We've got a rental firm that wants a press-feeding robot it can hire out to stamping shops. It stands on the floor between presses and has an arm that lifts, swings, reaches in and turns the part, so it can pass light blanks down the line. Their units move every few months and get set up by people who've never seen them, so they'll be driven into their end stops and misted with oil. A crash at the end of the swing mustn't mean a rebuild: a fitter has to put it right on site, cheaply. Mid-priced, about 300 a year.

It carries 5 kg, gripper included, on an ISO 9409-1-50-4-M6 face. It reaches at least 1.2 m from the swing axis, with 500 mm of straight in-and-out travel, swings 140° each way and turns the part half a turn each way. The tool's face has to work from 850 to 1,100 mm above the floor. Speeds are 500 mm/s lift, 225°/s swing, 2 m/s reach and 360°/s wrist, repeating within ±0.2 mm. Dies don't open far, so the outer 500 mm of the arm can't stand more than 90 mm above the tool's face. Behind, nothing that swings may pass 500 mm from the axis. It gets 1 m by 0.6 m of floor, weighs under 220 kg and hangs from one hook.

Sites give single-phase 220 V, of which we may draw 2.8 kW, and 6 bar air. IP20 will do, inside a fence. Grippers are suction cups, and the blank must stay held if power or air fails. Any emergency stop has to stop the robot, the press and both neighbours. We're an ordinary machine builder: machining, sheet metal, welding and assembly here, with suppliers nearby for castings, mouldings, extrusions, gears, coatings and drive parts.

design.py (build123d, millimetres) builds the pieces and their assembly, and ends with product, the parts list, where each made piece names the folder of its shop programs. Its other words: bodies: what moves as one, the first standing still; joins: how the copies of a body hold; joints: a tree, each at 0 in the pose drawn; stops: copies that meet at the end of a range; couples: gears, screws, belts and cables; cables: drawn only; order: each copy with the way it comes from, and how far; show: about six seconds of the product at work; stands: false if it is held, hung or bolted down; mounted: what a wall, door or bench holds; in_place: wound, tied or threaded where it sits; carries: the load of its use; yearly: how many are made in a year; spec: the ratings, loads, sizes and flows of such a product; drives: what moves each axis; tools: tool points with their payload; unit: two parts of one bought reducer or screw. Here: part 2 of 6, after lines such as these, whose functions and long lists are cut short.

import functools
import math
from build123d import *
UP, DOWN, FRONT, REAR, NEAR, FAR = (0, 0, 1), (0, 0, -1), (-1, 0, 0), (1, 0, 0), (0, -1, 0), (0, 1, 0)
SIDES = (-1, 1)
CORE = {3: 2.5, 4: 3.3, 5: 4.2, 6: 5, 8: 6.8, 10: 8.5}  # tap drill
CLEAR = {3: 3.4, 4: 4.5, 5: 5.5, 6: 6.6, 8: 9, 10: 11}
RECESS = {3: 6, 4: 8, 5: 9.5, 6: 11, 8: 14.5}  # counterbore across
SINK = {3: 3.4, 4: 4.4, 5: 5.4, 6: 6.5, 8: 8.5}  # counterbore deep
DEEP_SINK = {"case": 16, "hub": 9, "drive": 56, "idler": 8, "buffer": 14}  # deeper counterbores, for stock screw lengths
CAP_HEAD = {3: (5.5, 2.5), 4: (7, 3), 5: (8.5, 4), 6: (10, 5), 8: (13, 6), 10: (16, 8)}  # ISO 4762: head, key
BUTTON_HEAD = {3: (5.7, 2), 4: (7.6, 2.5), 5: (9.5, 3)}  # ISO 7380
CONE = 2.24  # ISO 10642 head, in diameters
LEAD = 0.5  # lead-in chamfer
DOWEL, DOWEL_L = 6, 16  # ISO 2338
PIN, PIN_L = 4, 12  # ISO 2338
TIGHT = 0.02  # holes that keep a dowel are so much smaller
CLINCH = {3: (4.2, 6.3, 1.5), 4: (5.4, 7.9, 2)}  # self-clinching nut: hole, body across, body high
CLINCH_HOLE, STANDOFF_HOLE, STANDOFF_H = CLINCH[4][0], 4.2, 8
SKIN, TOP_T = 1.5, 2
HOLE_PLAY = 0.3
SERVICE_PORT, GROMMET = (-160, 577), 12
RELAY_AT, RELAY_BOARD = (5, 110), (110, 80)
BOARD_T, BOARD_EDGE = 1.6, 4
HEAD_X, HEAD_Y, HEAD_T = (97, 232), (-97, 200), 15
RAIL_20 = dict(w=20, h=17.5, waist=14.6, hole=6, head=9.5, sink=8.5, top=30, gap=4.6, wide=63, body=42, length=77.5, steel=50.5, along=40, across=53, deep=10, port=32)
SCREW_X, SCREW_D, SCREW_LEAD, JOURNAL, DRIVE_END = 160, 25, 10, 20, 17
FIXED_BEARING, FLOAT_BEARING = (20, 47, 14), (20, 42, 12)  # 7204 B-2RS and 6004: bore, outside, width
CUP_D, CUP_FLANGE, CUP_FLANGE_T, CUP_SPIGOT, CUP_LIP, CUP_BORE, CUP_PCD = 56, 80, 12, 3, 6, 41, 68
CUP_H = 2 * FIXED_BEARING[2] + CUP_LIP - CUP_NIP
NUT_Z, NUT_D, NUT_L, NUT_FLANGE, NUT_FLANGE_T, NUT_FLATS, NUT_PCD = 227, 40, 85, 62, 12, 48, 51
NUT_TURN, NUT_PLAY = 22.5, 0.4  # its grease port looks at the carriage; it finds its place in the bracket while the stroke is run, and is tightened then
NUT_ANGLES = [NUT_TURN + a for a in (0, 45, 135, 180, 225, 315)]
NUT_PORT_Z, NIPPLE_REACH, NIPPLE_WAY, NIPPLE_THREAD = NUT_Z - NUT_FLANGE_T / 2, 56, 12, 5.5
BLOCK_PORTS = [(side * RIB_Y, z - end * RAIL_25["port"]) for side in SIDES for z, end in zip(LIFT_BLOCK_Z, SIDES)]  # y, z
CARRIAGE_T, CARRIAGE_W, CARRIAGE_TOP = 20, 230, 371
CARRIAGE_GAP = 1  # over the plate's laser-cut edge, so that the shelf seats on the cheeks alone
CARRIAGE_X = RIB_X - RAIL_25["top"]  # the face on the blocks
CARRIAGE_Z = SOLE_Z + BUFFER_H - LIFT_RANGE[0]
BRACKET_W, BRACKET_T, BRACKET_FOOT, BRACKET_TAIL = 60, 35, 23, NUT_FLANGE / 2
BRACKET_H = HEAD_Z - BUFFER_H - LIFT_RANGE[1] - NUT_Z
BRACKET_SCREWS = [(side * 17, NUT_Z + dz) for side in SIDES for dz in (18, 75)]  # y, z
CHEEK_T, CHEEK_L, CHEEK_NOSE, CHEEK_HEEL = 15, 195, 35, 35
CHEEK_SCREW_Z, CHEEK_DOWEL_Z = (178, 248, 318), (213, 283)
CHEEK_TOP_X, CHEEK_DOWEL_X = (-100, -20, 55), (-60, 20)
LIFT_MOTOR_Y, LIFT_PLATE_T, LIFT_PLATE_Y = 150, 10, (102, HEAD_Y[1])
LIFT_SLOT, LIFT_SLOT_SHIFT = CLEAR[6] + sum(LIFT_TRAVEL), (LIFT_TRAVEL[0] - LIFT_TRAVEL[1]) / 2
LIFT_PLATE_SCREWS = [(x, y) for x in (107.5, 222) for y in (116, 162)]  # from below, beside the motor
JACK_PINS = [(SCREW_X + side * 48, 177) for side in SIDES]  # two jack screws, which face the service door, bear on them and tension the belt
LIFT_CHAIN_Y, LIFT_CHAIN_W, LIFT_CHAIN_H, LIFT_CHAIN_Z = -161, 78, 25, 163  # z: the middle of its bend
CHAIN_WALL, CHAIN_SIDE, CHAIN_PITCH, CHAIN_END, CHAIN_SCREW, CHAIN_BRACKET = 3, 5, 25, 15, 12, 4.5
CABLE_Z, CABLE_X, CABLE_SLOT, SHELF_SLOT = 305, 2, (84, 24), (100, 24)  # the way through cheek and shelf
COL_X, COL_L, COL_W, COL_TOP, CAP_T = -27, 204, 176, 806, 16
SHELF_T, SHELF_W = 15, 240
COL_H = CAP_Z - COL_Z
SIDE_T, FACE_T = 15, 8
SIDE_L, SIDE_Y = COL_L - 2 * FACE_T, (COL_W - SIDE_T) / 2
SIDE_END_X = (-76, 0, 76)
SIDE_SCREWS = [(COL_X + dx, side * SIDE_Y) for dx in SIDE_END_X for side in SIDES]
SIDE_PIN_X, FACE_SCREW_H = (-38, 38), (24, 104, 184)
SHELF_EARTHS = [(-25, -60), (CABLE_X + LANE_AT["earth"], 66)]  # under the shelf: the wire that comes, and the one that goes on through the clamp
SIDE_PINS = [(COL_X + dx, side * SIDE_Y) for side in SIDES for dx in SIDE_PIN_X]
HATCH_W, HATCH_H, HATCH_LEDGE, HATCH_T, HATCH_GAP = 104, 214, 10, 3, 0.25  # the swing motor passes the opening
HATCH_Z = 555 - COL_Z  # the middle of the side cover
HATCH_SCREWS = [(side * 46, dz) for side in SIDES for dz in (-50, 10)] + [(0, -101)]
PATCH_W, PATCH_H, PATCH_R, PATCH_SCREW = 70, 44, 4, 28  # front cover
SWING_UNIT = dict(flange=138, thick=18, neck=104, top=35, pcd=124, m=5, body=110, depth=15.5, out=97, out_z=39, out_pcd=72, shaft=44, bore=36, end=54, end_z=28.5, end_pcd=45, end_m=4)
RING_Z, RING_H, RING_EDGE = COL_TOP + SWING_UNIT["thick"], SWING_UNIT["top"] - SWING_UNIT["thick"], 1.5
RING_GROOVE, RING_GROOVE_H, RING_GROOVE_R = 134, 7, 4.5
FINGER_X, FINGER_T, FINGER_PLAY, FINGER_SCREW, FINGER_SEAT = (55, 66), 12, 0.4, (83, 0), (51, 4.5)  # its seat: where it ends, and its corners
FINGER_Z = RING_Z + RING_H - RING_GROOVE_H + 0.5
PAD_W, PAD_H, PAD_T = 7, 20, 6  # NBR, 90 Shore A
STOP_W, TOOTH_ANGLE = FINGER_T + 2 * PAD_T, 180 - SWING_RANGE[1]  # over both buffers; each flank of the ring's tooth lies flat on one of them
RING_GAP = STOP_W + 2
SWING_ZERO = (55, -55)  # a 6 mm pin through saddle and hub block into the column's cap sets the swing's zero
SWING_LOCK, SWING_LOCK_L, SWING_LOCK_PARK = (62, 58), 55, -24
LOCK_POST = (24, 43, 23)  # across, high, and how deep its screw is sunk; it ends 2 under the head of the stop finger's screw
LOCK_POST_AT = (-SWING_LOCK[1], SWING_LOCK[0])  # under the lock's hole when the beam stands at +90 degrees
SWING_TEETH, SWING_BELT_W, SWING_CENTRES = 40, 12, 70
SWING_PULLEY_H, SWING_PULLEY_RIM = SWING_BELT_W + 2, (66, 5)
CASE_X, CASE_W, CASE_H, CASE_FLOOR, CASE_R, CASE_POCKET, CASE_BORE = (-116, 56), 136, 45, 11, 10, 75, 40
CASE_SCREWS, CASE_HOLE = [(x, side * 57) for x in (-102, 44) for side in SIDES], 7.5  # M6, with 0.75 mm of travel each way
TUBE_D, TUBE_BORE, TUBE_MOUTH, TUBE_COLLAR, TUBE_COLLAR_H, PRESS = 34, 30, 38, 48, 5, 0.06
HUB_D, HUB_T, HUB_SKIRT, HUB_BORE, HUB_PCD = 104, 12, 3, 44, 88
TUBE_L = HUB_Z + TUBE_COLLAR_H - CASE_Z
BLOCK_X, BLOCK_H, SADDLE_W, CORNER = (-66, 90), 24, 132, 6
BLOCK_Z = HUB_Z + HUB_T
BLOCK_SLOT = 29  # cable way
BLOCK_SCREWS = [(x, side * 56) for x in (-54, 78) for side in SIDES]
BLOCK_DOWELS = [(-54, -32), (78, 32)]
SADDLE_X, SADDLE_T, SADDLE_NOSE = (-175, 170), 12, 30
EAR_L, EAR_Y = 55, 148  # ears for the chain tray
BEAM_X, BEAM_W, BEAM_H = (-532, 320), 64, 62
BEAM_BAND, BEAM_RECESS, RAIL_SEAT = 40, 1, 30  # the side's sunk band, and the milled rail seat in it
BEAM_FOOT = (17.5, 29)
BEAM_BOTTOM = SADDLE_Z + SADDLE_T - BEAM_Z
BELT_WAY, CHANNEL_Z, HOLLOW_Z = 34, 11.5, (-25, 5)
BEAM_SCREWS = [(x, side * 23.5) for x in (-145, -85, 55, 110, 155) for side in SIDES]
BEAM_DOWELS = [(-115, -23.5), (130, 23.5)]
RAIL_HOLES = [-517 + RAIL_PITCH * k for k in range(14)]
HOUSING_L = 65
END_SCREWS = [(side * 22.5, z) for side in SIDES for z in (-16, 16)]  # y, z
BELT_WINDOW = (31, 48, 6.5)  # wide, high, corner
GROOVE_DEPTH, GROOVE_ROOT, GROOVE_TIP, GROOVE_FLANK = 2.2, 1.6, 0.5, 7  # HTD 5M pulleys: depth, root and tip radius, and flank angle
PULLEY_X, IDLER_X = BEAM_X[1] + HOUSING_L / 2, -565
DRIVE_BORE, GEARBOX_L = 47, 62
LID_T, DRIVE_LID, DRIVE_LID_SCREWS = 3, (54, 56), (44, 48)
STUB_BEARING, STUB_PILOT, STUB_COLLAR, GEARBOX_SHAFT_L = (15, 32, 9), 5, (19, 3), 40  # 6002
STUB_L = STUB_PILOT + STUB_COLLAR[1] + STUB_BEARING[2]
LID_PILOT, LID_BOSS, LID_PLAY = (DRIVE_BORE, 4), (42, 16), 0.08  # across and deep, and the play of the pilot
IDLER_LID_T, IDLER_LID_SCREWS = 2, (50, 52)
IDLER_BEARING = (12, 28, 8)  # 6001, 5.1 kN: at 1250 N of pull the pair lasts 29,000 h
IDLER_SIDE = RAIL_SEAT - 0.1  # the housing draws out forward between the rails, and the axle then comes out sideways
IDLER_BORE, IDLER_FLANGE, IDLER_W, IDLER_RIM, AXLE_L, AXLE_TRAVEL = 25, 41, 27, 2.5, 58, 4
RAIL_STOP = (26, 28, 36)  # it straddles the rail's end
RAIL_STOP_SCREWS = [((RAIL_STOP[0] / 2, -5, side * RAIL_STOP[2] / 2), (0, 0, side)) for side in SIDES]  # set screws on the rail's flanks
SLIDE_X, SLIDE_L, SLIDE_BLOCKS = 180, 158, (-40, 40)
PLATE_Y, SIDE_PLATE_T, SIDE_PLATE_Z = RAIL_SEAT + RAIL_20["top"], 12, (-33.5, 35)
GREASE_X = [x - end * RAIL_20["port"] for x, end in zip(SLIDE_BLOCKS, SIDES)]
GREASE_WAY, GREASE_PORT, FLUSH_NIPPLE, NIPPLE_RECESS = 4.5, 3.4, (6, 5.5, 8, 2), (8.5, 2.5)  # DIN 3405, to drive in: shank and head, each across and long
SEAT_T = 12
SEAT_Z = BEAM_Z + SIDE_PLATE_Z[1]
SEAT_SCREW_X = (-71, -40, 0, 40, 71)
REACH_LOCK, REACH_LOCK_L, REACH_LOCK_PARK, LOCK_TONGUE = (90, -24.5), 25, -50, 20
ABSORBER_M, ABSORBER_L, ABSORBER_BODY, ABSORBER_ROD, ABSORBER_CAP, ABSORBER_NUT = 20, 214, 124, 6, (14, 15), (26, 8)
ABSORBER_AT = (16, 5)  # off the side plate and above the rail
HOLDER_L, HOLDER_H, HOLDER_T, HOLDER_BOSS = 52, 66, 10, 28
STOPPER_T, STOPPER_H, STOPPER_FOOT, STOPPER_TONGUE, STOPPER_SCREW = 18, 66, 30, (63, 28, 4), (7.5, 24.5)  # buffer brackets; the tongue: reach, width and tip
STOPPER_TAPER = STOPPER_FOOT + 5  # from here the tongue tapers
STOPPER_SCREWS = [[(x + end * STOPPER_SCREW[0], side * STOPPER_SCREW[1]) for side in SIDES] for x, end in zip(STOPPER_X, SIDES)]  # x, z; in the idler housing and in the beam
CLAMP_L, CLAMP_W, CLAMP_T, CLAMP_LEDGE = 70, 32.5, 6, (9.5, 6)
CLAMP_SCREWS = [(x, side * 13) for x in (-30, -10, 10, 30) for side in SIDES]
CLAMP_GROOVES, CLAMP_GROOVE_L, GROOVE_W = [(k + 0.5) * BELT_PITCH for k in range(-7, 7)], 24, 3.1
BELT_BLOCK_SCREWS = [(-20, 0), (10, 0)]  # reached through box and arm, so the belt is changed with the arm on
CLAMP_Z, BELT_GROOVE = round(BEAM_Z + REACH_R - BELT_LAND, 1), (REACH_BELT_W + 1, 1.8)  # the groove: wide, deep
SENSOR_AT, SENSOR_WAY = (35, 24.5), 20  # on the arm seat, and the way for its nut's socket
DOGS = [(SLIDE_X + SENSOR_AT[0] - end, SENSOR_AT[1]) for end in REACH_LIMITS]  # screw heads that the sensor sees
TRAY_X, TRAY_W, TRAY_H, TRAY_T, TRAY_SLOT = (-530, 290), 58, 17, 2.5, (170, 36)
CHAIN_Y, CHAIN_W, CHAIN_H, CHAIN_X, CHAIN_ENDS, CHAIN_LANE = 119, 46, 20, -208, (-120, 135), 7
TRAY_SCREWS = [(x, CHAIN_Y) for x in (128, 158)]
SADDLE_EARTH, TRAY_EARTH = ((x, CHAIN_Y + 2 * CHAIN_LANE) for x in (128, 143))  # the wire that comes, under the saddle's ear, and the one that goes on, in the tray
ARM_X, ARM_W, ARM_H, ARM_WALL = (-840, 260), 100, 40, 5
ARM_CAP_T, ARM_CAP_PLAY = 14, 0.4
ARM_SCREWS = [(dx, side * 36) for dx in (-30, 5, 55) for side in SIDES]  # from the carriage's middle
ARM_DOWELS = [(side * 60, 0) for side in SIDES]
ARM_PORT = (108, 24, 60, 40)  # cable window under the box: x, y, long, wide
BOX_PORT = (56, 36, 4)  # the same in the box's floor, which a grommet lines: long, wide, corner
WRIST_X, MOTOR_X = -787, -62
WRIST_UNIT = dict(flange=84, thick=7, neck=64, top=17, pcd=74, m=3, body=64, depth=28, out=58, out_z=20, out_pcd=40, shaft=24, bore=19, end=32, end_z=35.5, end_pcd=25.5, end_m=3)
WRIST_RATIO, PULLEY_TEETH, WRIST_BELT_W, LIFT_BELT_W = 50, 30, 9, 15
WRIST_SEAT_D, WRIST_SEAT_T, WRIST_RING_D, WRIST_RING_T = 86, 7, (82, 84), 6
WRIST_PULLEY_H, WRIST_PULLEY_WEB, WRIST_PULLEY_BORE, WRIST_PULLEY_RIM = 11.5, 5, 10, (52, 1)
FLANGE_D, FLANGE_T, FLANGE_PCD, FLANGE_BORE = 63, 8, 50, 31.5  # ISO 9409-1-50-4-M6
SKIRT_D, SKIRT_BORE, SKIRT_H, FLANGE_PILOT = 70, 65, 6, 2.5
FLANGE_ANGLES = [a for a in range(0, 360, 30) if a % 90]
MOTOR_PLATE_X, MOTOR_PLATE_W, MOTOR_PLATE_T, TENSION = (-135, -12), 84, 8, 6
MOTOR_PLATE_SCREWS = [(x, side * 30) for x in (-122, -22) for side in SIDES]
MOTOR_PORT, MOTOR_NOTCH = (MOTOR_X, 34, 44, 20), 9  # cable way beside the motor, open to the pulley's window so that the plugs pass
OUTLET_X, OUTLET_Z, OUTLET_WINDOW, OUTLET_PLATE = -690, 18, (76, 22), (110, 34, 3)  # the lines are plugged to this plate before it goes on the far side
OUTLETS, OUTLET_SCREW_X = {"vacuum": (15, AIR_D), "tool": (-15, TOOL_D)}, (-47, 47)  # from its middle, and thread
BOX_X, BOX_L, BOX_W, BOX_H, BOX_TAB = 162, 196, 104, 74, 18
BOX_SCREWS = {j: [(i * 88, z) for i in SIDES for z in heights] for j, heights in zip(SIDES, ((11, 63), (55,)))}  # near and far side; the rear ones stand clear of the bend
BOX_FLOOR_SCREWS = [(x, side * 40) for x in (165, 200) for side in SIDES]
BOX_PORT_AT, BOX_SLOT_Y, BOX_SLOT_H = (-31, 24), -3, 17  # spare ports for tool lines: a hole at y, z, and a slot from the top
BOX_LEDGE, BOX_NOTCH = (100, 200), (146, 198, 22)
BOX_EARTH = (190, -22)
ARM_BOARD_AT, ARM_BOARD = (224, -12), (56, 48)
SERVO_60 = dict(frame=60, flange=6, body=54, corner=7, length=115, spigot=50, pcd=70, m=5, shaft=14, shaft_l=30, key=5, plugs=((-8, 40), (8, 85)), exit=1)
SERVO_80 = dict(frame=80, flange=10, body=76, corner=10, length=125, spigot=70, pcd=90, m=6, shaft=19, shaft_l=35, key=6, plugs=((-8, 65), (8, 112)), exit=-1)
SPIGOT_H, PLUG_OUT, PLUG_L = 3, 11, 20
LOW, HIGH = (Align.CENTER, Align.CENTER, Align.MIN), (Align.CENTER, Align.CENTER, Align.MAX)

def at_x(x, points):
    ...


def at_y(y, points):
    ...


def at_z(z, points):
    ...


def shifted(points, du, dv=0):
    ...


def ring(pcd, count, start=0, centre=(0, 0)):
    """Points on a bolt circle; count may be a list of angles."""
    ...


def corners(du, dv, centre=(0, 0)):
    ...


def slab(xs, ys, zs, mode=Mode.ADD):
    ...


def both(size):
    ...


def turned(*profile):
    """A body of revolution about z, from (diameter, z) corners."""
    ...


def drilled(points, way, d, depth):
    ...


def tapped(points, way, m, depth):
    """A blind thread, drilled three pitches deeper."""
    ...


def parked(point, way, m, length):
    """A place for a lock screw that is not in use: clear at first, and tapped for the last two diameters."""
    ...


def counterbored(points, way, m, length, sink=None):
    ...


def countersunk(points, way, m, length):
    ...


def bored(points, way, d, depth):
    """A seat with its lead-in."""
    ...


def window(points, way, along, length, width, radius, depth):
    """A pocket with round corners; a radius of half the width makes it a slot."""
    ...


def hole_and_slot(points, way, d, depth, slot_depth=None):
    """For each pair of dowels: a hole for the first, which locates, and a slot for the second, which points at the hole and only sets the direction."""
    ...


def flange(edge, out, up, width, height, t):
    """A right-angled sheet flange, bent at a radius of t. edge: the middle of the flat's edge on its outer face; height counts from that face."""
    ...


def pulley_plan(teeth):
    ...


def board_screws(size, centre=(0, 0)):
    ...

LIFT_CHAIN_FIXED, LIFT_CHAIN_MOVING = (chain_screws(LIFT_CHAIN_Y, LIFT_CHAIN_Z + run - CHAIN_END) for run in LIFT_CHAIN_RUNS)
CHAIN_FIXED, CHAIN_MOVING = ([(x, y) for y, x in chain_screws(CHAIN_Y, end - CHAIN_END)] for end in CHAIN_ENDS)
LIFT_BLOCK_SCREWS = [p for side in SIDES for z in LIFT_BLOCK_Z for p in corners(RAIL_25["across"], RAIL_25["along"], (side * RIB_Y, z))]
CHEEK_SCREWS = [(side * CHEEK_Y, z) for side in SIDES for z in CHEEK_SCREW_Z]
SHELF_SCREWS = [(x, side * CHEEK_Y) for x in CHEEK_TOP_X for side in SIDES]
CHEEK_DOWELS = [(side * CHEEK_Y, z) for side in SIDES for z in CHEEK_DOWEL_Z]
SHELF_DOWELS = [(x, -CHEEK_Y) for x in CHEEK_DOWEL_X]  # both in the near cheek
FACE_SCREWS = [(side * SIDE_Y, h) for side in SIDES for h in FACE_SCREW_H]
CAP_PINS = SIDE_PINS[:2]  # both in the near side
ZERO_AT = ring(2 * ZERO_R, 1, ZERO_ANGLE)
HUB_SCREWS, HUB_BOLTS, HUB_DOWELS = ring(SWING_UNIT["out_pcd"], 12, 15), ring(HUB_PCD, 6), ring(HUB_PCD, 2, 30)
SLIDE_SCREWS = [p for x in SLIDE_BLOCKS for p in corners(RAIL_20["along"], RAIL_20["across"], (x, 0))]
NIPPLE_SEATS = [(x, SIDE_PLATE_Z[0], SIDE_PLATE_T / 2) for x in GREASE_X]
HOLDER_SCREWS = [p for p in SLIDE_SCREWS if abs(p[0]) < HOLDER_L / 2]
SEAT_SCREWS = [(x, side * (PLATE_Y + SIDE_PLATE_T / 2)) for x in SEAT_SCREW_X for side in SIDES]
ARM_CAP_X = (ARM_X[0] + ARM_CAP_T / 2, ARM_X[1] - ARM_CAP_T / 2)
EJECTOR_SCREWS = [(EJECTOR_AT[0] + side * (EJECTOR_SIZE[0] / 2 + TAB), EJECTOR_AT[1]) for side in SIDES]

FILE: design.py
def make_bearing_cup():
    seat, face = FIXED_BEARING[1], CUP_H - CUP_SPIGOT
    with BuildPart() as cup:
        turned((CUP_BORE, 0), (CUP_D, 0), (CUP_D, face - CUP_FLANGE_T), (CUP_FLANGE, face - CUP_FLANGE_T), (CUP_FLANGE, face), (CUP_D - 0.04, face),
               (CUP_D - 0.04, CUP_H - LEAD), (CUP_D - 0.04 - 2 * LEAD, CUP_H), (seat + 2 * LEAD, CUP_H), (seat, CUP_H - LEAD), (seat, CUP_LIP), (CUP_BORE, CUP_LIP))
        drilled(at_z(face, ring(CUP_PCD, 4, 45)), UP, 6, CUP_FLANGE_T)  # M6
    return cup.part


def make_lift_motor_plate():
    t = LIFT_PLATE_T
    with BuildPart() as plate:
        slab(HEAD_X, LIFT_PLATE_Y, (0, t))
        fillet(plate.edges().filter_by(Axis.Z), 4)
        bored([(SCREW_X, LIFT_MOTOR_Y, 0)], DOWN, SERVO_80["spigot"], t)
        drilled(at_z(0, ring(SERVO_80["pcd"], 4, 45, (SCREW_X, LIFT_MOTOR_Y)) + LIFT_PLATE_SCREWS), DOWN, 6, t)  # M6
        window(at_z(t, shifted(JACK_PINS, 0, LIFT_SLOT_SHIFT)), UP, FAR, LIFT_SLOT, CLEAR[6], CLEAR[6], t)
        drilled([(x, LIFT_PLATE_Y[1], t / 2) for x, _ in JACK_PINS], FAR, 5, LIFT_PLATE_Y[1] - JACK_PINS[0][1])  # M5
    return plate.part


def make_nut_bracket():
    """The ball screw's axis is z, and the nut's flange seats on z = 0."""
    foot = CARRIAGE_X - SCREW_X
    with BuildPart() as bracket:
        slab((foot, BRACKET_TAIL), both(BRACKET_W), (0, BRACKET_T))
        slab((foot, foot + BRACKET_FOOT), both(BRACKET_W), (0, BRACKET_H))
        fillet(bracket.edges().filter_by(Axis.Y).filter_by_position(Axis.Z, BRACKET_T, BRACKET_T).sort_by(Axis.X)[0], 10)
        bored([(0, 0, 0)], DOWN, NUT_D + NUT_PLAY, BRACKET_T)
        tapped(at_z(0, ring(NUT_PCD, NUT_ANGLES)), DOWN, 6, 15)
        tapped(at_x(foot, shifted(BRACKET_SCREWS, 0, -NUT_Z)), FRONT, 8, 15)
    return bracket.part


def make_carriage_plate():
    """The face on the blocks is x = 0."""
    high, ear = CARRIAGE_TOP - CARRIAGE_GAP - CARRIAGE_Z, LIFT_CHAIN_MOVING[0][1] - CARRIAGE_Z

    def face(x, points):
        return at_x(x, shifted(points, 0, -CARRIAGE_Z))

    with BuildPart() as plate:
        slab((-CARRIAGE_T, 0), both(CARRIAGE_W), (0, high))
        slab((-CARRIAGE_T, 0), (LIFT_CHAIN_Y - LIFT_CHAIN_W / 2, 0), (ear - 2 * CHAIN_END, ear + CHAIN_END))  # ear for the chain
        fillet(plate.edges().filter_by(Axis.X).filter_by(lambda e: 0 < e.center().Z < high), 10)
        counterbored(face(-CARRIAGE_T, LIFT_BLOCK_SCREWS), FRONT, 6, CARRIAGE_T)
        counterbored(face(-CARRIAGE_T, LIFT_CHAIN_MOVING), FRONT, 4, CARRIAGE_T)
        counterbored(face(-CARRIAGE_T, BRACKET_SCREWS), FRONT, 8, CARRIAGE_T)
        drilled(face(0, CHEEK_SCREWS), REAR, CLEAR[8], CARRIAGE_T)
        hole_and_slot(face(-CARRIAGE_T, CHEEK_DOWELS), FRONT, DOWEL, CARRIAGE_T, DOWEL_L / 2 + 2)
        drilled(face(0, BLOCK_PORTS), REAR, 6, CARRIAGE_T)  # M6, for the blocks' grease nipples
        drilled(face(0, [(0, NUT_PORT_Z)]), REAR, NIPPLE_WAY, CARRIAGE_T)
    return plate.part


def make_cheek():
    """Its back is x = 0 and its top z = 0."""
    back, high = CARRIAGE_X - CARRIAGE_T, CARRIAGE_TOP - CARRIAGE_Z
    with BuildPart() as cheek:
        with BuildSketch(Plane.XZ):
            Polygon((0, 0), (-CHEEK_L, 0), (-CHEEK_L, -2 * CHEEK_NOSE), (-CHEEK_HEEL, -high), (0, -high), align=None)
        extrude(amount=CHEEK_T / 2, both=True)
        window([(CABLE_X - back, CHEEK_T / 2, CABLE_Z - CARRIAGE_TOP)], FAR, REAR, *CABLE_SLOT, CABLE_SLOT[1], CHEEK_T)
        tapped([(0, 0, z - CARRIAGE_TOP) for z in CHEEK_SCREW_Z], REAR, 8, 17)
        tapped([(x - back, 0, 0) for x in CHEEK_TOP_X], UP, 8, 16)
        drilled([(0, 0, z - CARRIAGE_TOP) for z in CHEEK_DOWEL_Z], REAR, DOWEL - TIGHT, DOWEL_L / 2 + 2)
        drilled([(x - back, 0, 0) for x in CHEEK_DOWEL_X], UP, DOWEL - TIGHT, DOWEL_L / 2 + 2)
    return cheek.part


# ================================================================ Column and swing drive
def make_shelf():
    with BuildPart() as shelf:
        slab((COL_X - COL_L / 2, CARRIAGE_X), both(SHELF_W), (0, SHELF_T))
        fillet(shelf.edges().filter_by(Axis.Z), 6)
        counterbored(at_z(SHELF_T, SHELF_SCREWS), UP, 8, SHELF_T)
        drilled(at_z(SHELF_T, SIDE_SCREWS), UP, CLEAR[6], SHELF_T)
        hole_and_slot(at_z(0, SHELF_DOWELS), DOWN, DOWEL, SHELF_T, DOWEL_L / 2 + 2)
        hole_and_slot(at_z(SHELF_T, SIDE_PINS), UP, PIN, SHELF_T, PIN_L / 2 + 1)
        drilled(at_z(SHELF_T, SHELF_EARTHS), UP, 4, SHELF_T)  # M4
        window([(CABLE_X, 0, SHELF_T)], UP, REAR, *SHELF_SLOT, SHELF_SLOT[1], SHELF_T)
    return shelf.part


def make_column_side():
    """Column plates lie with y upward and their outer face on z = 0."""
    with BuildPart() as side:
        slab(both(SIDE_L), (0, COL_H), (-SIDE_T, 0))
        window([(0, HATCH_Z, 0)], UP, FAR, HATCH_H, HATCH_W, HATCH_W, HATCH_T)
        window([(0, HATCH_Z, 0)], UP, FAR, HATCH_H - 2 * HATCH_LEDGE, HATCH_W - 2 * HATCH_LEDGE, HATCH_W, SIDE_T)
        tapped(at_z(-HATCH_T, shifted(HATCH_SCREWS, 0, HATCH_Z)), UP, 3, 6)
        for y, way in ((0, NEAR), (COL_H, FAR)):
            tapped([(x, y, -SIDE_T / 2) for x in SIDE_END_X], way, 6, 18)
            drilled([(x, y, -SIDE_T / 2) for x in SIDE_PIN_X], way, PIN - TIGHT, PIN_L / 2 + 1)
        for end in SIDES:
            tapped([(end * SIDE_L / 2, h, -SIDE_T / 2) for h in FACE_SCREW_H], (end, 0, 0), 5, 11)
    return side.part


def column_face():
    slab(both(COL_W), (0, COL_H), (-FACE_T, 0))
    counterbored(at_z(0, FACE_SCREWS), UP, 5, FACE_T)


def make_column_back():
    with BuildPart() as back:
        column_face()
    return back.part


def make_column_front():
    with BuildPart() as front:
        column_face()
        window([(0, COL_H, 0)], UP, REAR, PATCH_W, 2 * PATCH_H, PATCH_R, HATCH_T)
        window([(0, COL_H - PATCH_H / 2, 0)], UP, REAR, 40, 24, 8, FACE_T)  # way to the belt case's draw thread
        drilled([(side * PATCH_SCREW, COL_H - PATCH_H / 2, 0) for side in SIDES], UP, 3, FACE_T)  # M3
    return front.part


def make_side_cover():
    with BuildPart() as cover:
        with BuildSketch():
            SlotOverall(HATCH_H - 2 * HATCH_GAP, HATCH_W - 2 * HATCH_GAP, rotation=90)
        extrude(amount=HATCH_T)
        countersunk(at_z(HATCH_T, HATCH_SCREWS), UP, 3, HATCH_T)
    return cover.part


def make_front_cover():
    with BuildPart() as cover:
        slab(both(PATCH_W - 2 * HATCH_GAP), both(PATCH_H - 2 * HATCH_GAP), (0, HATCH_T))
        fillet(cover.edges().filter_by(Axis.Z).group_by(Axis.Y)[0], PATCH_R)
        countersunk([(side * PATCH_SCREW, 0, HATCH_T) for side in SIDES], UP, 3, HATCH_T)
    return cover.part


def make_column_cap():
    with BuildPart() as cap:
        with Locations((COL_X, 0, 0)):
            Box(COL_L, COL_W, CAP_T, align=LOW)
        bored([(0, 0, CAP_T)], UP, SWING_UNIT["body"], CAP_T)
        drilled(at_z(CAP_T, ring(SWING_UNIT["pcd"], 12, 15)), UP, 5, CAP_T)  # M5
        counterbored(at_z(CAP_T, SIDE_SCREWS), UP, 6, CAP_T)
        drilled(at_z(0, CASE_SCREWS), DOWN, 6, 11)  # M6
        drilled(at_z(0, CASE_SCREWS), DOWN, CORE[6], 13.5)
        hole_and_slot(at_z(0, CAP_PINS), DOWN, PIN, PIN_L / 2 + 1)
        drilled(at_z(CAP_T, [SWING_ZERO]), UP, DOWEL, CAP_T / 2)
        tapped(at_z(CAP_T, [LOCK_POST_AT]), UP, 6, 11)
    return cap.part


def make_stop_ring():
    """Its tooth lies on +x, and the gap in its rim on -x."""
    bore, outside, floor = SWING_UNIT["neck"] + 0.2, SWING_UNIT["flange"], RING_H - RING_GROOVE_H
    apex = (STOP_W / 2 / math.sin(math.radians(TOOTH_ANGLE)), 0)
    with BuildPart() as stop:
        turned((bore + 2 * LEAD, 0), (outside, 0), (outside, RING_H - RING_EDGE), (outside - 2 * RING_EDGE, RING_H), (bore, RING_H), (bore, LEAD))
        with BuildSketch(Plane.XY.offset(floor)) as groove:
            Circle(RING_GROOVE / 2)
            Polygon(apex, *ring(outside, [-TOOTH_ANGLE, TOOTH_ANGLE], centre=apex), align=None, mode=Mode.SUBTRACT)
            fillet(groove.vertices().filter_by_position(Axis.X, bore / 2, outside / 2), RING_GROOVE_R)
            with Locations((-RING_GROOVE / 2, 0)):
                Rectangle(outside - RING_GROOVE + 2, RING_GAP)
        extrude(amount=RING_GROOVE_H, mode=Mode.SUBTRACT)
        counterbored(at_z(RING_H, ring(SWING_UNIT["pcd"], 12, 15)), UP, 5, RING_H, RING_GROOVE_H + SINK[5])
    return stop.part


def make_lock_post():
    """It stands on the column's cap, and takes the tip of the swing's lock screw."""
    across, high, sink = LOCK_POST
    with BuildPart() as post:
        turned((0, 0), (across, 0), (across, high - LEAD), (across - 2 * LEAD, high), (0, high))
        counterbored([(0, 0, high)], UP, 6, high, sink)
    return post.part


def make_stop_finger():
    """Its foot fills a slot in the hub block, whose underside is z = 0."""
    (inner, outer), tip = FINGER_X, FINGER_Z - BLOCK_Z
    with BuildPart() as finger:
        with BuildSketch(Plane.XZ) as side:
            Polygon((inner, tip), (outer, tip), (outer, 0), (BLOCK_X[1], 0), (BLOCK_X[1], BLOCK_H), (inner, BLOCK_H), align=None)
            fillet(side.vertices().sort_by_distance((outer, 0, 0))[0], 3)
        extrude(amount=FINGER_T / 2, both=True)
        drilled(at_z(0, [FINGER_SCREW]), DOWN, CLEAR[6], BLOCK_H)
    return finger.part


def make_swing_buffer():
    with BuildPart() as pad:
        Box(PAD_H, PAD_W, PAD_T, align=LOW)
    return pad.part


def make_belt_case():
    """It carries the swing motor, and slides on its wide screw holes to tension the belt."""
    with BuildPart() as case:
        slab(CASE_X, both(CASE_W), (0, CASE_H))
        fillet(case.edges().filter_by(Axis.Z), CASE_R)
        window([(-SWING_CENTRES / 2, 0, CASE_H)], UP, REAR, SWING_CENTRES + CASE_POCKET, CASE_POCKET, CASE_POCKET, CASE_H - CASE_FLOOR)
        bored([(-SWING_CENTRES, 0, 0)], DOWN, SERVO_80["spigot"], CASE_FLOOR)
        drilled([(0, 0, 0)], DOWN, CASE_BORE, CASE_FLOOR)
        tapped(at_z(0, ring(SERVO_80["pcd"], 4, 45, (-SWING_CENTRES, 0))), DOWN, 6, 12)
        drilled(at_z(0, CASE_SCREWS), DOWN, CASE_HOLE, CASE_H)
        drilled(at_z(0, CASE_SCREWS), DOWN, RECESS[8], DEEP_SINK["case"])
        drilled([(CASE_X[0], 0, CASE_H - PATCH_H / 2)], FRONT, 8, 16)  # M8, for the draw bolt that sets the tension
    return case.part


def make_swing_pulley():
    """Its underside is open, so that the belt slides on from below; the motor's pulley guides it."""
    rim, high = SWING_PULLEY_RIM
    with BuildPart() as pulley:
        extrude(pulley_plan(SWING_TEETH), amount=SWING_PULLEY_H)
        with Locations((0, 0, SWING_PULLEY_H)):
            Cylinder(rim / 2, high, align=LOW)
        bored([(0, 0, SWING_PULLEY_H + high)], UP, SWING_UNIT["end"], high)
        drilled([(0, 0, SWING_PULLEY_H)], UP, SWING_UNIT["bore"], SWING_PULLEY_H)
        drilled(at_z(SWING_PULLEY_H, ring(SWING_UNIT["end_pcd"], 6)), UP, CLEAR[4], SWING_PULLEY_H)
    return pulley.part


def make_cable_tube():
    """Pressed into the hub, it turns with the cables and keeps them off the reducer's fast shaft."""
    seat, under = TUBE_COLLAR + PRESS, TUBE_L - TUBE_COLLAR_H
    with BuildPart() as tube:
        turned((TUBE_BORE + 2, 0), (TUBE_D, 0), (TUBE_D, under), (seat, under), (seat, TUBE_L - LEAD), (seat - 2 * LEAD, TUBE_L), (TUBE_MOUTH, TUBE_L), (TUBE_BORE, under), (TUBE_BORE, 1))
    return tube.part


def make_swing_hub():
    pilot = SWING_UNIT["out"]
    with BuildPart() as hub:
        turned((HUB_BORE, 0), (pilot, 0), (pilot, LEAD - HUB_SKIRT), (pilot + 2 * LEAD, -HUB_SKIRT), (HUB_D, -HUB_SKIRT), (HUB_D, HUB_T - LEAD),
               (HUB_D - 2 * LEAD, HUB_T), (HUB_BORE + 4, HUB_T), (HUB_BORE, HUB_T - 2))
        bored([(0, 0, 0)], DOWN, TUBE_COLLAR, TUBE_COLLAR_H)
        counterbored(at_z(HUB_T, HUB_SCREWS), UP, 5, HUB_T)
        drilled(at_z(HUB_T, HUB_BOLTS), UP, 6, HUB_T)  # M6
        drilled(at_z(HUB_T, HUB_DOWELS), UP, DOWEL - TIGHT, HUB_T)
    return hub.part

def make_hub_block():
    with BuildPart() as block:
        slab(BLOCK_X, both(SADDLE_W), (0, BLOCK_H))
        fillet(block.edges().filter_by(Axis.Z), CORNER)
        drilled([(0, 0, BLOCK_H)], UP, HUB_BORE, BLOCK_H)
        slab(both(BLOCK_SLOT), (0, SADDLE_W), (0, BLOCK_H), Mode.SUBTRACT)
        counterbored(at_z(BLOCK_H, HUB_BOLTS), UP, 6, BLOCK_H, DEEP_SINK["hub"])
        hole_and_slot(at_z(0, HUB_DOWELS), DOWN, DOWEL, DOWEL_L / 2 + 2)
        drilled(at_z(BLOCK_H, [SWING_ZERO]), UP, DOWEL, BLOCK_H)
        drilled(at_z(BLOCK_H, [SWING_LOCK]), UP, 8, BLOCK_H)  # M8
        parked((BLOCK_X[1], SWING_LOCK_PARK, BLOCK_H / 2), REAR, 8, SWING_LOCK_L)
        window([(BLOCK_X[1], 0, BLOCK_H)], UP, REAR, 2 * (BLOCK_X[1] - FINGER_SEAT[0]), FINGER_T + FINGER_PLAY, FINGER_SEAT[1], BLOCK_H)
        drilled(at_z(BLOCK_H, BLOCK_DOWELS), UP, DOWEL - TIGHT, DOWEL_L / 2 + 2)
        tapped(at_z(BLOCK_H, BLOCK_SCREWS), UP, 6, 13)
    return block.part


# ================================================================ Beam and reach drive
def make_saddle():
    with BuildPart() as saddle:
        slab(SADDLE_X, (-SADDLE_W / 2, EAR_Y), (0, SADDLE_T))
        fillet(saddle.edges().filter_by(Axis.Z).group_by(Axis.X)[0], SADDLE_NOSE)
        fillet(saddle.edges().filter_by(Axis.Z).group_by(Axis.X)[-1], CORNER)
        window([(sum(SADDLE_X) / 2, EAR_Y, SADDLE_T)], UP, REAR, SADDLE_X[1] - SADDLE_X[0] - 2 * EAR_L, 2 * EAR_Y - SADDLE_W, 12, SADDLE_T)
        counterbored(at_z(SADDLE_T, BLOCK_SCREWS), UP, 6, SADDLE_T)
        counterbored(at_z(0, BEAM_SCREWS), DOWN, 6, SADDLE_T)
        counterbored(at_z(0, CHAIN_FIXED), DOWN, 4, SADDLE_T)
        hole_and_slot(at_z(SADDLE_T, BLOCK_DOWELS + BEAM_DOWELS), UP, DOWEL, SADDLE_T)
        drilled(at_z(SADDLE_T, TRAY_SCREWS + [TRAY_EARTH, SADDLE_EARTH]), UP, 4, SADDLE_T)  # M4
        drilled(at_z(SADDLE_T, [FINGER_SCREW]), UP, 6, SADDLE_T)  # M6
        drilled(at_z(SADDLE_T, [SWING_ZERO]), UP, CLEAR[6], SADDLE_T)
        drilled(at_z(SADDLE_T, [SWING_LOCK]), UP, CLEAR[8], SADDLE_T)
    return saddle.part


def beam_section():
    """The extrusion, in y and z: the belt runs in its channel and returns through its hollow."""
    w, h, way = BEAM_W / 2, BEAM_H / 2, BELT_WAY / 2
    half = [(BEAM_FOOT[0], -h), (BEAM_FOOT[0], BEAM_BOTTOM), (BEAM_FOOT[1] - 1, BEAM_BOTTOM), (BEAM_FOOT[1], -h), (w - 1, -h), (w, 1 - h), (w, -BEAM_BAND / 2 + 1), (w - BEAM_RECESS, -BEAM_BAND / 2 + 2),
            (w - BEAM_RECESS, BEAM_BAND / 2 - 2), (w, BEAM_BAND / 2 - 1), (w, h - 1), (w - 1, h), (way, h), (way, CHANNEL_Z)]
    return half + [(-y, z) for y, z in half[::-1]], [(-way, HOLLOW_Z[0]), (way, HOLLOW_Z[0]), (way, HOLLOW_Z[1]), (-way, HOLLOW_Z[1])]


def make_beam():
    outline, hollow = beam_section()
    with BuildPart() as beam:
        with BuildSketch(Plane.YZ.offset(BEAM_X[0])):
            Polygon(*outline, align=None)
            Polygon(*hollow, align=None, mode=Mode.SUBTRACT)
        extrude(amount=BEAM_X[1] - BEAM_X[0])
        for side in SIDES:
            slab(BEAM_X, (side * RAIL_SEAT, side * BEAM_W), both(RAIL_20["w"] + 0.1), Mode.SUBTRACT)
            drilled([(x, side * RAIL_SEAT, 0) for x in RAIL_HOLES], (0, side, 0), 5, RAIL_SEAT - BELT_WAY / 2)  # M5
        for x, way in zip(BEAM_X, (FRONT, REAR)):
            tapped(at_x(x, END_SCREWS), way, 5, 13)
        tapped(at_z(BEAM_BOTTOM, BEAM_SCREWS), DOWN, 6, 13)
        drilled(at_z(BEAM_BOTTOM, BEAM_DOWELS), DOWN, DOWEL - TIGHT, DOWEL_L / 2 + 2)
        tapped(at_y(BEAM_W / 2, STOPPER_SCREWS[1]), FAR, 6, 10.5)
        tapped(at_z(BEAM_H / 2, DOGS), UP, 4, 8)
        drilled(at_z(BEAM_H / 2, shifted([REACH_LOCK], SLIDE_X)), UP, CLEAR[8], 11)  # wide enough for the M6 lock screw to find
    return beam.part


def make_drive_housing():
    """The pulley's axis is y. The bore that centres the cover runs through, in line with the gearbox's seat."""
    end = HOUSING_L / 2
    with BuildPart() as housing:
        Box(HOUSING_L, BEAM_W, BEAM_H)
        chamfer(housing.edges().filter_by(Axis.Y).group_by(Axis.X)[-1], 2)
        bored([(0, -BEAM_W / 2, 0)], NEAR, DRIVE_BORE, BEAM_W)
        bored([(0, BEAM_W / 2, 0)], FAR, SERVO_60["spigot"], SPIGOT_H + 0.5)
        window([(-end, 0, 0)], FRONT, FAR, *BELT_WINDOW, end)
        counterbored(at_x(end, END_SCREWS), REAR, 5, HOUSING_L, DEEP_SINK["drive"])
        tapped(at_y(BEAM_W / 2, ring(SERVO_60["pcd"], 4, 45)), FAR, 5, 13)
        tapped(at_y(-BEAM_W / 2, corners(*DRIVE_LID_SCREWS)), NEAR, 3, 6)
    return housing.part


def make_drive_cover():
    """Its pilot centres it in the housing, and the pulley's outer bearing floats in its boss."""
    with BuildPart() as cover:
        with BuildSketch():
            RectangleRounded(*DRIVE_LID, 2)
        extrude(amount=LID_T)
        Cylinder((LID_PILOT[0] - LID_PLAY) / 2, LID_PILOT[1], align=HIGH)
        Cylinder(LID_BOSS[0] / 2, LID_BOSS[1], align=HIGH)
        bored([(0, 0, -LID_BOSS[1])], DOWN, STUB_BEARING[1], LID_BOSS[1] - 1)
        countersunk(at_z(LID_T, corners(*DRIVE_LID_SCREWS)), UP, 3, LID_T)
    return cover.part


def make_pulley_stub():
    """Its pilot stands in the pulley's bore, on the end of the gearbox's shaft."""
    pilot, journal, shoulder = SERVO_60["shaft"] - 0.02, STUB_BEARING[0] + 0.01, STUB_PILOT + STUB_COLLAR[1]
    with BuildPart() as stub:
        turned((CLEAR[5], 0), (pilot - 2 * LEAD, 0), (pilot, LEAD), (pilot, STUB_PILOT), (STUB_COLLAR[0], STUB_PILOT), (STUB_COLLAR[0], shoulder), (journal, shoulder),
               (journal, STUB_L - LEAD), (journal - 2 * LEAD, STUB_L), (CLEAR[5], STUB_L))
    return stub.part


IDLER_ENDS = (BEAM_X[0] - HOUSING_L + IDLER_LID_T - IDLER_X, BEAM_X[0] - IDLER_X)
TENSION_SCREWS = [(side * END_SCREWS[-1][0], 0) for side in SIDES]


def make_idler_housing():
    """The idler's axis is y."""
    front, length = IDLER_ENDS[0], IDLER_ENDS[1] - IDLER_ENDS[0]
    with BuildPart() as housing:
        slab(IDLER_ENDS, both(2 * IDLER_SIDE), both(BEAM_H))
        window([(front, 0, 0)], FRONT, FAR, *BELT_WINDOW, length)
        window([(0, IDLER_SIDE, 0)], FAR, REAR, IDLER_BEARING[0] + 2 * AXLE_TRAVEL, IDLER_BEARING[0] + 0.1, IDLER_BEARING[0], 2 * IDLER_SIDE)
        counterbored(at_x(front, END_SCREWS), FRONT, 5, length, DEEP_SINK["idler"])
        counterbored(at_x(front, TENSION_SCREWS), FRONT, 4, -front)
        tapped(at_x(front, corners(*IDLER_LID_SCREWS)), FRONT, 3, 6)
        tapped(at_y(IDLER_SIDE, shifted(STOPPER_SCREWS[0], -IDLER_X)), FAR, 6, 10.5)
    return housing.part


def make_idler_cover():
    with BuildPart() as cover:
        with BuildSketch():
            RectangleRounded(2 * IDLER_SIDE, BEAM_H, 2)
        extrude(amount=IDLER_LID_T)
        drilled(at_z(IDLER_LID_T, corners(*IDLER_LID_SCREWS)), UP, CLEAR[3], IDLER_LID_T)
    return cover.part


def make_idler_axle():
    with BuildPart() as axle:
        Cylinder((IDLER_BEARING[0] - 0.02) / 2, AXLE_L)
        chamfer(axle.edges().filter_by(GeomType.CIRCLE), LEAD)
        drilled([(IDLER_BEARING[0] / 2, 0, y) for y, _ in TENSION_SCREWS], REAR, 4, IDLER_BEARING[0])  # M4
    return axle.part


def make_rail_stop():
    """Its seat on the housing is y = 0, and the rail ends at x = 0."""
    long, deep, high = RAIL_STOP
    with BuildPart() as stop:
        slab((0, long), (-deep, 0), both(high))
        chamfer(stop.edges().filter_by(Axis.Y).group_by(Axis.X)[0], 2)
        slab((0, long), (-RAIL_20["h"] - 0.2, 0), both(RAIL_20["w"] + 0.2), Mode.SUBTRACT)
        for point, way in RAIL_STOP_SCREWS:
            drilled([point], way, 4, high / 2)  # M4
    return stop.part


def make_buffer_bracket():
    """It bridges the far rail; its feet stand on y = 0, and the shock absorber strikes its tongue at x = 0."""
    reach, wide, tip = STOPPER_TONGUE
    with BuildPart() as bracket:
        slab((0, STOPPER_T), (0, STOPPER_FOOT), both(STOPPER_H))
        slab((0, STOPPER_T), (0, reach), both(wide))
        fillet(bracket.edges().filter_by(Axis.X).group_by(Axis.Y)[1].sort_by(Axis.Z)[1:3], 4.5)
        with BuildSketch():
            Polygon((STOPPER_T, STOPPER_TAPER), (STOPPER_T, reach), (tip, reach), align=None)
        extrude(amount=wide, both=True, mode=Mode.SUBTRACT)
        window([(STOPPER_T, 0, 0)], REAR, FAR, 2 * RAIL_20["h"] + 2, RAIL_20["w"] + 4, 4.5, STOPPER_T)
        counterbored([(STOPPER_SCREW[0], STOPPER_FOOT, side * STOPPER_SCREW[1]) for side in SIDES], FAR, 6, STOPPER_FOOT, DEEP_SINK["buffer"])
    return bracket.part


def make_absorber_holder():
    """It lies on the far side plate at y = 0, under that plate's four inner screws."""
    y, z = ABSORBER_AT
    with BuildPart() as holder:
        slab(both(HOLDER_L), (0, HOLDER_T), both(HOLDER_H))
        slab(both(HOLDER_L), (0, y + HOLDER_BOSS / 2), (z - HOLDER_BOSS / 2, z + HOLDER_BOSS / 2))
        drilled(at_y(HOLDER_T, HOLDER_SCREWS), FAR, CLEAR[6], HOLDER_T)
        drilled([(HOLDER_L / 2, y, z)], REAR, ABSORBER_M, HOLDER_L)  # M20 x 1.5
    return holder.part


def make_chain_tray():
    t, length, middle = TRAY_T, TRAY_X[1] - TRAY_X[0], sum(TRAY_X) / 2
    with BuildPart() as tray:
        slab(TRAY_X, both(TRAY_W - 4 * t), (0, t))
        for side in SIDES:
            flange((middle, side * (TRAY_W / 2 - 2 * t), 0), (0, side, 0), UP, length, TRAY_H, t)
        window([(0, 0, t)], UP, REAR, *TRAY_SLOT, 8, t)
        drilled(at_z(t, shifted(CHAIN_FIXED + TRAY_SCREWS + [TRAY_EARTH], 0, -CHAIN_Y)), UP, CLEAR[4], t)
    return tray.part


def make_side_plate():
    """y points up from the rail's middle; the blocks seat on z = 0."""
    with BuildPart() as plate:
        slab(both(SLIDE_L), SIDE_PLATE_Z, (0, SIDE_PLATE_T))
        counterbored(at_z(SIDE_PLATE_T, SLIDE_SCREWS), UP, 6, SIDE_PLATE_T)
        tapped([(x, SIDE_PLATE_Z[1], SIDE_PLATE_T / 2) for x in SEAT_SCREW_X], FAR, 5, 11)
        drilled(NIPPLE_SEATS, NEAR, *NIPPLE_RECESS)
        drilled(NIPPLE_SEATS, NEAR, FLUSH_NIPPLE[0] - TIGHT, 10)
        drilled(NIPPLE_SEATS, NEAR, GREASE_WAY, GREASE_PORT - SIDE_PLATE_Z[0])
        drilled([(x, 0, 0) for x in GREASE_X], DOWN, GREASE_PORT, SIDE_PLATE_T / 2)
    return plate.part


def make_arm_seat():
    with BuildPart() as seat:
        Box(SLIDE_L, 2 * (PLATE_Y + SIDE_PLATE_T), SEAT_T, align=LOW)
        slab((0, SLIDE_L / 2 + LOCK_TONGUE), (REACH_LOCK[1] - LOCK_TONGUE / 2, REACH_LOCK[1] + LOCK_TONGUE / 2), (0, SEAT_T))
        counterbored(at_z(SEAT_T, SEAT_SCREWS + BELT_BLOCK_SCREWS), UP, 5, SEAT_T)
        drilled(at_z(SEAT_T, ARM_SCREWS), UP, 6, SEAT_T)  # M6
        drilled(at_z(SEAT_T, ARM_DOWELS), UP, DOWEL - TIGHT, SEAT_T)
        drilled(at_z(SEAT_T, [SENSOR_AT]), UP, 8, SEAT_T)  # M8 x 1
        drilled(at_z(SEAT_T, [REACH_LOCK]), UP, 6, SEAT_T)  # M6
        parked((SLIDE_L / 2, REACH_LOCK_PARK, SEAT_T / 2), REAR, 6, REACH_LOCK_L)
    return seat.part


BELT_BLOCK_H = SEAT_Z - CLAMP_Z


def make_belt_block():
    with BuildPart() as block:
        Box(CLAMP_L, CLAMP_W, BELT_BLOCK_H, align=LOW)
        Box(CLAMP_L, *BELT_GROOVE, align=LOW, mode=Mode.SUBTRACT)
        for side in SIDES:
            slab(both(CLAMP_L), (side * CLAMP_LEDGE[0], side * CLAMP_W), (BELT_BLOCK_H - CLAMP_LEDGE[1], BELT_BLOCK_H), Mode.SUBTRACT)
        drilled(at_z(BELT_BLOCK_H, CLAMP_SCREWS), UP, CLEAR[3], BELT_BLOCK_H)
        drilled(at_z(BELT_BLOCK_H, BELT_BLOCK_SCREWS), UP, 5, BELT_BLOCK_H)  # M5
    return block.part


def make_belt_clamp():
    """Its grooves take seven teeth of each end of the belt; the ribs' tops are z = 0."""
    with BuildPart() as clamp:
        Box(CLAMP_L + 2, CLAMP_W, CLAMP_T, align=HIGH)
        window([(x, 0, 0) for x in CLAMP_GROOVES], UP, FAR, CLAMP_GROOVE_L, GROOVE_W, GROOVE_W, GROOVE_DEPTH)
        drilled(at_z(0, CLAMP_SCREWS), UP, 3, CLAMP_T)  # M3
    return clamp.part


# ================================================================ Arm and wrist
def make_arm():
    wall = ARM_WALL
    with BuildPart() as arm:
        slab(ARM_X, both(ARM_W), (0, ARM_H))
        slab(ARM_X, both(ARM_W - 2 * wall), (wall, ARM_H - wall), Mode.SUBTRACT)
        bored([(WRIST_X, 0, 0)], DOWN, WRIST_UNIT["body"], wall)
        drilled(at_z(0, ring(WRIST_UNIT["pcd"], 12, 0, (WRIST_X, 0))), DOWN, 3, wall)  # M3
        drilled(at_z(0, shifted(ARM_SCREWS, SLIDE_X)), DOWN, CLEAR[6], wall)
        hole_and_slot(at_z(0, shifted(ARM_DOWELS, SLIDE_X)), DOWN, DOWEL, wall)
        drilled(at_z(ARM_H, shifted(ARM_SCREWS, SLIDE_X)), UP, RECESS[6], wall)  # ways for the driver
        drilled(at_z(ARM_H, shifted(BELT_BLOCK_SCREWS, SLIDE_X)), UP, RECESS[5], ARM_H)
        drilled(at_z(ARM_H, shifted([SENSOR_AT], SLIDE_X)), UP, SENSOR_WAY + 4, ARM_H)  # the box's grommet lines it
        drilled(at_z(ARM_H, MOTOR_PLATE_SCREWS + BOX_FLOOR_SCREWS + [BOX_EARTH]), UP, 4, wall)  # M4
        drilled(at_z(ARM_H, EJECTOR_SCREWS), UP, 3, wall)  # M3
        window([(MOTOR_X, 0, ARM_H)], UP, REAR, 54 + TENSION, 54, 54, wall)  # the motor's pulley goes in here
        for x, y, long, wide in (ARM_PORT, MOTOR_PORT):
            window([(x, y, ARM_H)], UP, REAR, long, wide, 5, wall)
        for side in SIDES:
            countersunk([(x, side * ARM_W / 2, ARM_H / 2) for x in ARM_CAP_X], (0, side, 0), 4, wall)
        window([(OUTLET_X, ARM_W / 2, OUTLET_Z)], FAR, REAR, *OUTLET_WINDOW, 5, wall)
        drilled([(OUTLET_X + x, ARM_W / 2, OUTLET_Z) for x in OUTLET_SCREW_X], FAR, 4, wall)  # M4
    return arm.part


def make_outlet_plate():
    """Its inner face is y = 0."""
    long, high, t = OUTLET_PLATE
    with BuildPart() as plate:
        with BuildSketch(Plane.XZ):
            RectangleRounded(long, high, 3)
        extrude(amount=-t)
        for x, m in OUTLETS.values():
            drilled([(x, t, 0)], FAR, m + HOLE_PLAY, t)
        drilled([(x, t, 0) for x in OUTLET_SCREW_X], FAR, CLEAR[4], t)
    return plate.part


def make_arm_cap():
    wide, high = ARM_W - 2 * ARM_WALL - ARM_CAP_PLAY, ARM_H - 2 * ARM_WALL - ARM_CAP_PLAY
    with BuildPart() as cap:
        Box(ARM_CAP_T, wide, high)
        fillet(cap.edges().filter_by(Axis.X), 1)
        for side in SIDES:
            tapped([(0, side * wide / 2, 0)], (0, side, 0), 4, 9)
    return cap.part


def make_wrist_motor_plate():
    t = MOTOR_PLATE_T
    with BuildPart() as plate:
        slab(shifted([MOTOR_PLATE_X], -MOTOR_X, -MOTOR_X)[0], both(MOTOR_PLATE_W), (0, t))
        fillet(plate.edges().filter_by(Axis.Z), 3)
        bored([(0, 0, t)], UP, SERVO_60["spigot"], t)
        drilled(at_z(t, ring(SERVO_60["pcd"], 4, 45)), UP, 5, t)  # M5
        window(at_z(t, shifted(MOTOR_PLATE_SCREWS, -MOTOR_X)), UP, REAR, CLEAR[4] + TENSION, CLEAR[4], CLEAR[4], t)
        window([(0, MOTOR_PLATE_W / 2, t)], UP, REAR, MOTOR_PORT[2], 2 * MOTOR_NOTCH, 4.5, t)
    return plate.part


def make_wrist_pulley():
    """Its rim carries the belt; the top is open, so that it slides up into the belt's loop."""
    with BuildPart() as pulley:
        extrude(pulley_plan(PULLEY_TEETH), amount=WRIST_PULLEY_H)
        Cylinder(WRIST_PULLEY_RIM[0] / 2, WRIST_PULLEY_RIM[1], align=LOW)
        bored([(0, 0, 0)], DOWN, WRIST_UNIT["end"], WRIST_PULLEY_H - WRIST_PULLEY_WEB)
        drilled([(0, 0, WRIST_PULLEY_H)], UP, WRIST_PULLEY_BORE, WRIST_PULLEY_H)
        countersunk(at_z(WRIST_PULLEY_H, ring(WRIST_UNIT["end_pcd"], 6)), UP, 3, WRIST_PULLEY_WEB)
    return pulley.part


def make_wrist_seat():
    with BuildPart() as seat:
        turned((WRIST_UNIT["body"] + 2 * LEAD, 0), (WRIST_UNIT["flange"], 0), (WRIST_SEAT_D, 2), (WRIST_SEAT_D, WRIST_SEAT_T), (WRIST_UNIT["body"], WRIST_SEAT_T), (WRIST_UNIT["body"], LEAD))
        drilled(at_z(WRIST_SEAT_T, ring(WRIST_UNIT["pcd"], 12)), UP, CLEAR[3], WRIST_SEAT_T)
    return seat.part


def make_wrist_ring():
    bore = WRIST_UNIT["body"] + 0.2
    with BuildPart() as clamp:
        turned((bore, 0), (WRIST_RING_D[0], 0), (WRIST_RING_D[1], 2), (WRIST_RING_D[1], WRIST_RING_T), (bore + 2 * LEAD, WRIST_RING_T), (bore, WRIST_RING_T - LEAD))
        countersunk(at_z(0, ring(WRIST_UNIT["pcd"], 12)), DOWN, 3, WRIST_RING_T)
        drilled(at_z(0, ZERO_AT), DOWN, PIN, WRIST_RING_T)
    return clamp.part


def make_tool_flange():
    """ISO 9409-1-50-4-M6; its face is z = 0, its pilot centres it on the reducer, and its skirt shields the seal."""
    top, step, pilot = FLANGE_T + SKIRT_H, FLANGE_T + FLANGE_PILOT, WRIST_UNIT["out"]
    with BuildPart() as plate:
        turned((FLANGE_BORE + 2 * LEAD, 0), (FLANGE_D, 0), (SKIRT_D, FLANGE_T - 1), (SKIRT_D, top), (SKIRT_BORE, top), (SKIRT_BORE, step),
               (pilot + 2 * LEAD, step), (pilot, step - LEAD), (pilot, FLANGE_T), (FLANGE_BORE, FLANGE_T), (FLANGE_BORE, LEAD))
        counterbored(at_z(0, ring(WRIST_UNIT["out_pcd"], FLANGE_ANGLES)), DOWN, 3, FLANGE_T)
        drilled(at_z(0, ring(FLANGE_PCD, 4, 45) + ring(FLANGE_PCD, 1)), DOWN, 6, FLANGE_T)  # M6, and the tool's dowel
        drilled(at_z(top, ZERO_AT), UP, PIN, top)
    return plate.part


def make_box_tray():
    t = SKIN
    end, half = BOX_L / 2, BOX_W / 2 - 3 * t

    def floor(points):
        return at_z(t, shifted(points, -BOX_X))

    with BuildPart() as tray:
        slab(both(BOX_L - 4 * t), both(2 * half), (0, t))
        slab([x - BOX_X for x in BOX_LEDGE], (0, CHAIN_Y + CHAIN_W / 2), (0, t))  # ledge for the chain
        for i in SIDES:
            flange((i * (end - 2 * t), 0, 0), (i, 0, 0), UP, 2 * half, BOX_H - t, t)
            for j in SIDES:
                flange((i * end, j * half, BOX_H / 2), (0, j, 0), (-i, 0, 0), BOX_H - 10, BOX_TAB, t)
        for j in SIDES:
            drilled(at_y(j * (BOX_W / 2 - t), BOX_SCREWS[j]), (0, j, 0), CLINCH[3][0], t)
        drilled(at_x(-end, [BOX_PORT_AT]), FRONT, GROMMET, t)
        window([(-end, BOX_SLOT_Y, BOX_H - t)], FRONT, UP, 2 * BOX_SLOT_H, GROMMET, GROMMET, t)
        drilled(floor(BOX_FLOOR_SCREWS + CHAIN_MOVING + [BOX_EARTH]), UP, CLEAR[4], t)
        drilled(floor(EJECTOR_SCREWS), UP, CLEAR[3], t)
        drilled(floor(board_screws(ARM_BOARD, ARM_BOARD_AT)), UP, STANDOFF_HOLE, t)
        drilled(floor(shifted([SENSOR_AT], SLIDE_X)), UP, SENSOR_WAY, t)
        drilled(floor(shifted(BELT_BLOCK_SCREWS, SLIDE_X)), UP, RECESS[5], t)
        window(floor([ARM_PORT[:2]]), UP, REAR, *BOX_PORT, t)
    return tray.part


def make_box_cover():
    t = SKIN
    with BuildPart() as cover:
        slab(both(BOX_L), both(BOX_W - 4 * t), (BOX_H - t, BOX_H))
        for j in SIDES:
            flange((0, j * (BOX_W / 2 - 2 * t), BOX_H), (0, j, 0), DOWN, BOX_L, BOX_H, t)
            drilled(at_y(j * BOX_W / 2, BOX_SCREWS[j]), (0, j, 0), CLEAR[3], t)
        slab((BOX_LEDGE[0] - 1 - BOX_X, BOX_LEDGE[1] + 1 - BOX_X), (0, BOX_W), (0, t + 1), Mode.SUBTRACT)
        window([(sum(BOX_NOTCH[:2]) / 2 - BOX_X, BOX_W / 2, 0)], FAR, REAR, BOX_NOTCH[1] - BOX_NOTCH[0], 2 * BOX_NOTCH[2], 0, t)
    return cover.part


def bare_board(size):
    with BuildPart() as board:
        with BuildSketch():
            RectangleRounded(*size, 2)
        extrude(amount=BOARD_T)
        drilled(at_z(BOARD_T, board_screws(size)), UP, 3.2, BOARD_T)
    return board.part


def make_relay_board():
    return bare_board(RELAY_BOARD)


def make_arm_board():
    return bare_board(ARM_BOARD)


# ================================================================ Bought: screws and small parts
def hexagon_socket(top, key, depth):
    with BuildSketch(Plane.XY.offset(top)) as socket:
        RegularPolygon(key / 2, 6, major_radius=False)
    extrude(socket.sketch, amount=-depth, mode=Mode.SUBTRACT)


@functools.cache
def make_screw(standard, m, length):
    tip = [(0, -length), (m - min(0.24 * m, 1.2), -length), (m, min(0.12 * m, 0.6) - length)]
    with BuildPart() as screw:
        if standard == "ISO4762":
            head, key = CAP_HEAD[m]
            turned(*tip, (m, 0), (head, 0), (head, 0.9 * m), (head - 0.18 * m, m), (0, m))
            hexagon_socket(m, key, 0.55 * m)
        elif standard == "ISO7380":
            head, key = BUTTON_HEAD[m]
            with BuildSketch(Plane.XZ):
                with BuildLine():
                    Polyline((0.38 * head, 0.36 * m), (0.3 * head, 0.55 * m), (0, 0.55 * m), *[(d / 2, z) for d, z in tip], (m / 2, 0), (head / 2, 0), (head / 2, 0.08 * m))
                    RadiusArc((head / 2, 0.08 * m), (0.38 * head, 0.36 * m), -head / 2)
                make_face()
            revolve(axis=Axis.Z)
            hexagon_socket(0.55 * m, key, 0.35 * m)
        elif standard == "ISO10642":
            turned(*tip, (m, -(CONE - 1) * m / 2), (CONE * m, 0), (0, 0))
            hexagon_socket(0, BUTTON_HEAD[m][1], 0.44 * m)
        else:  # ISO 4026 set screw
            turned(*tip, (m, 0), (0, 0))
            hexagon_socket(0, m / 2, 0.4 * length)
    return screw.part


@functools.cache
def make_ring(bore, outside, thick):
    with BuildPart() as washer:
        turned((bore, 0), (outside, 0), (outside, thick), (bore, thick))
    return washer.part


@functools.cache
def make_dowel(d, length):
    with BuildPart() as dowel:
        Cylinder(d / 2, length, align=LOW)
        chamfer(dowel.edges().filter_by(GeomType.CIRCLE), 0.1 * d)
    return dowel.part


@functools.cache
def make_nut(m, flats, thick):
    with BuildPart() as nut:
        with BuildSketch():
            RegularPolygon(flats / 2, 6, major_radius=False)
            Circle(m / 2, mode=Mode.SUBTRACT)
        extrude(amount=thick)
    return nut.part


@functools.cache
def make_clinch_nut(m):
    hole, body, high = CLINCH[m]
    with BuildPart() as nut:
        turned((m, -0.9), (hole, -0.9), (hole, 0), (body, 0), (body, high), (m, high))
    return nut.part


def make_stud():
    with BuildPart() as stud:
        Cylinder(2, 10, align=LOW)
    return stud.part
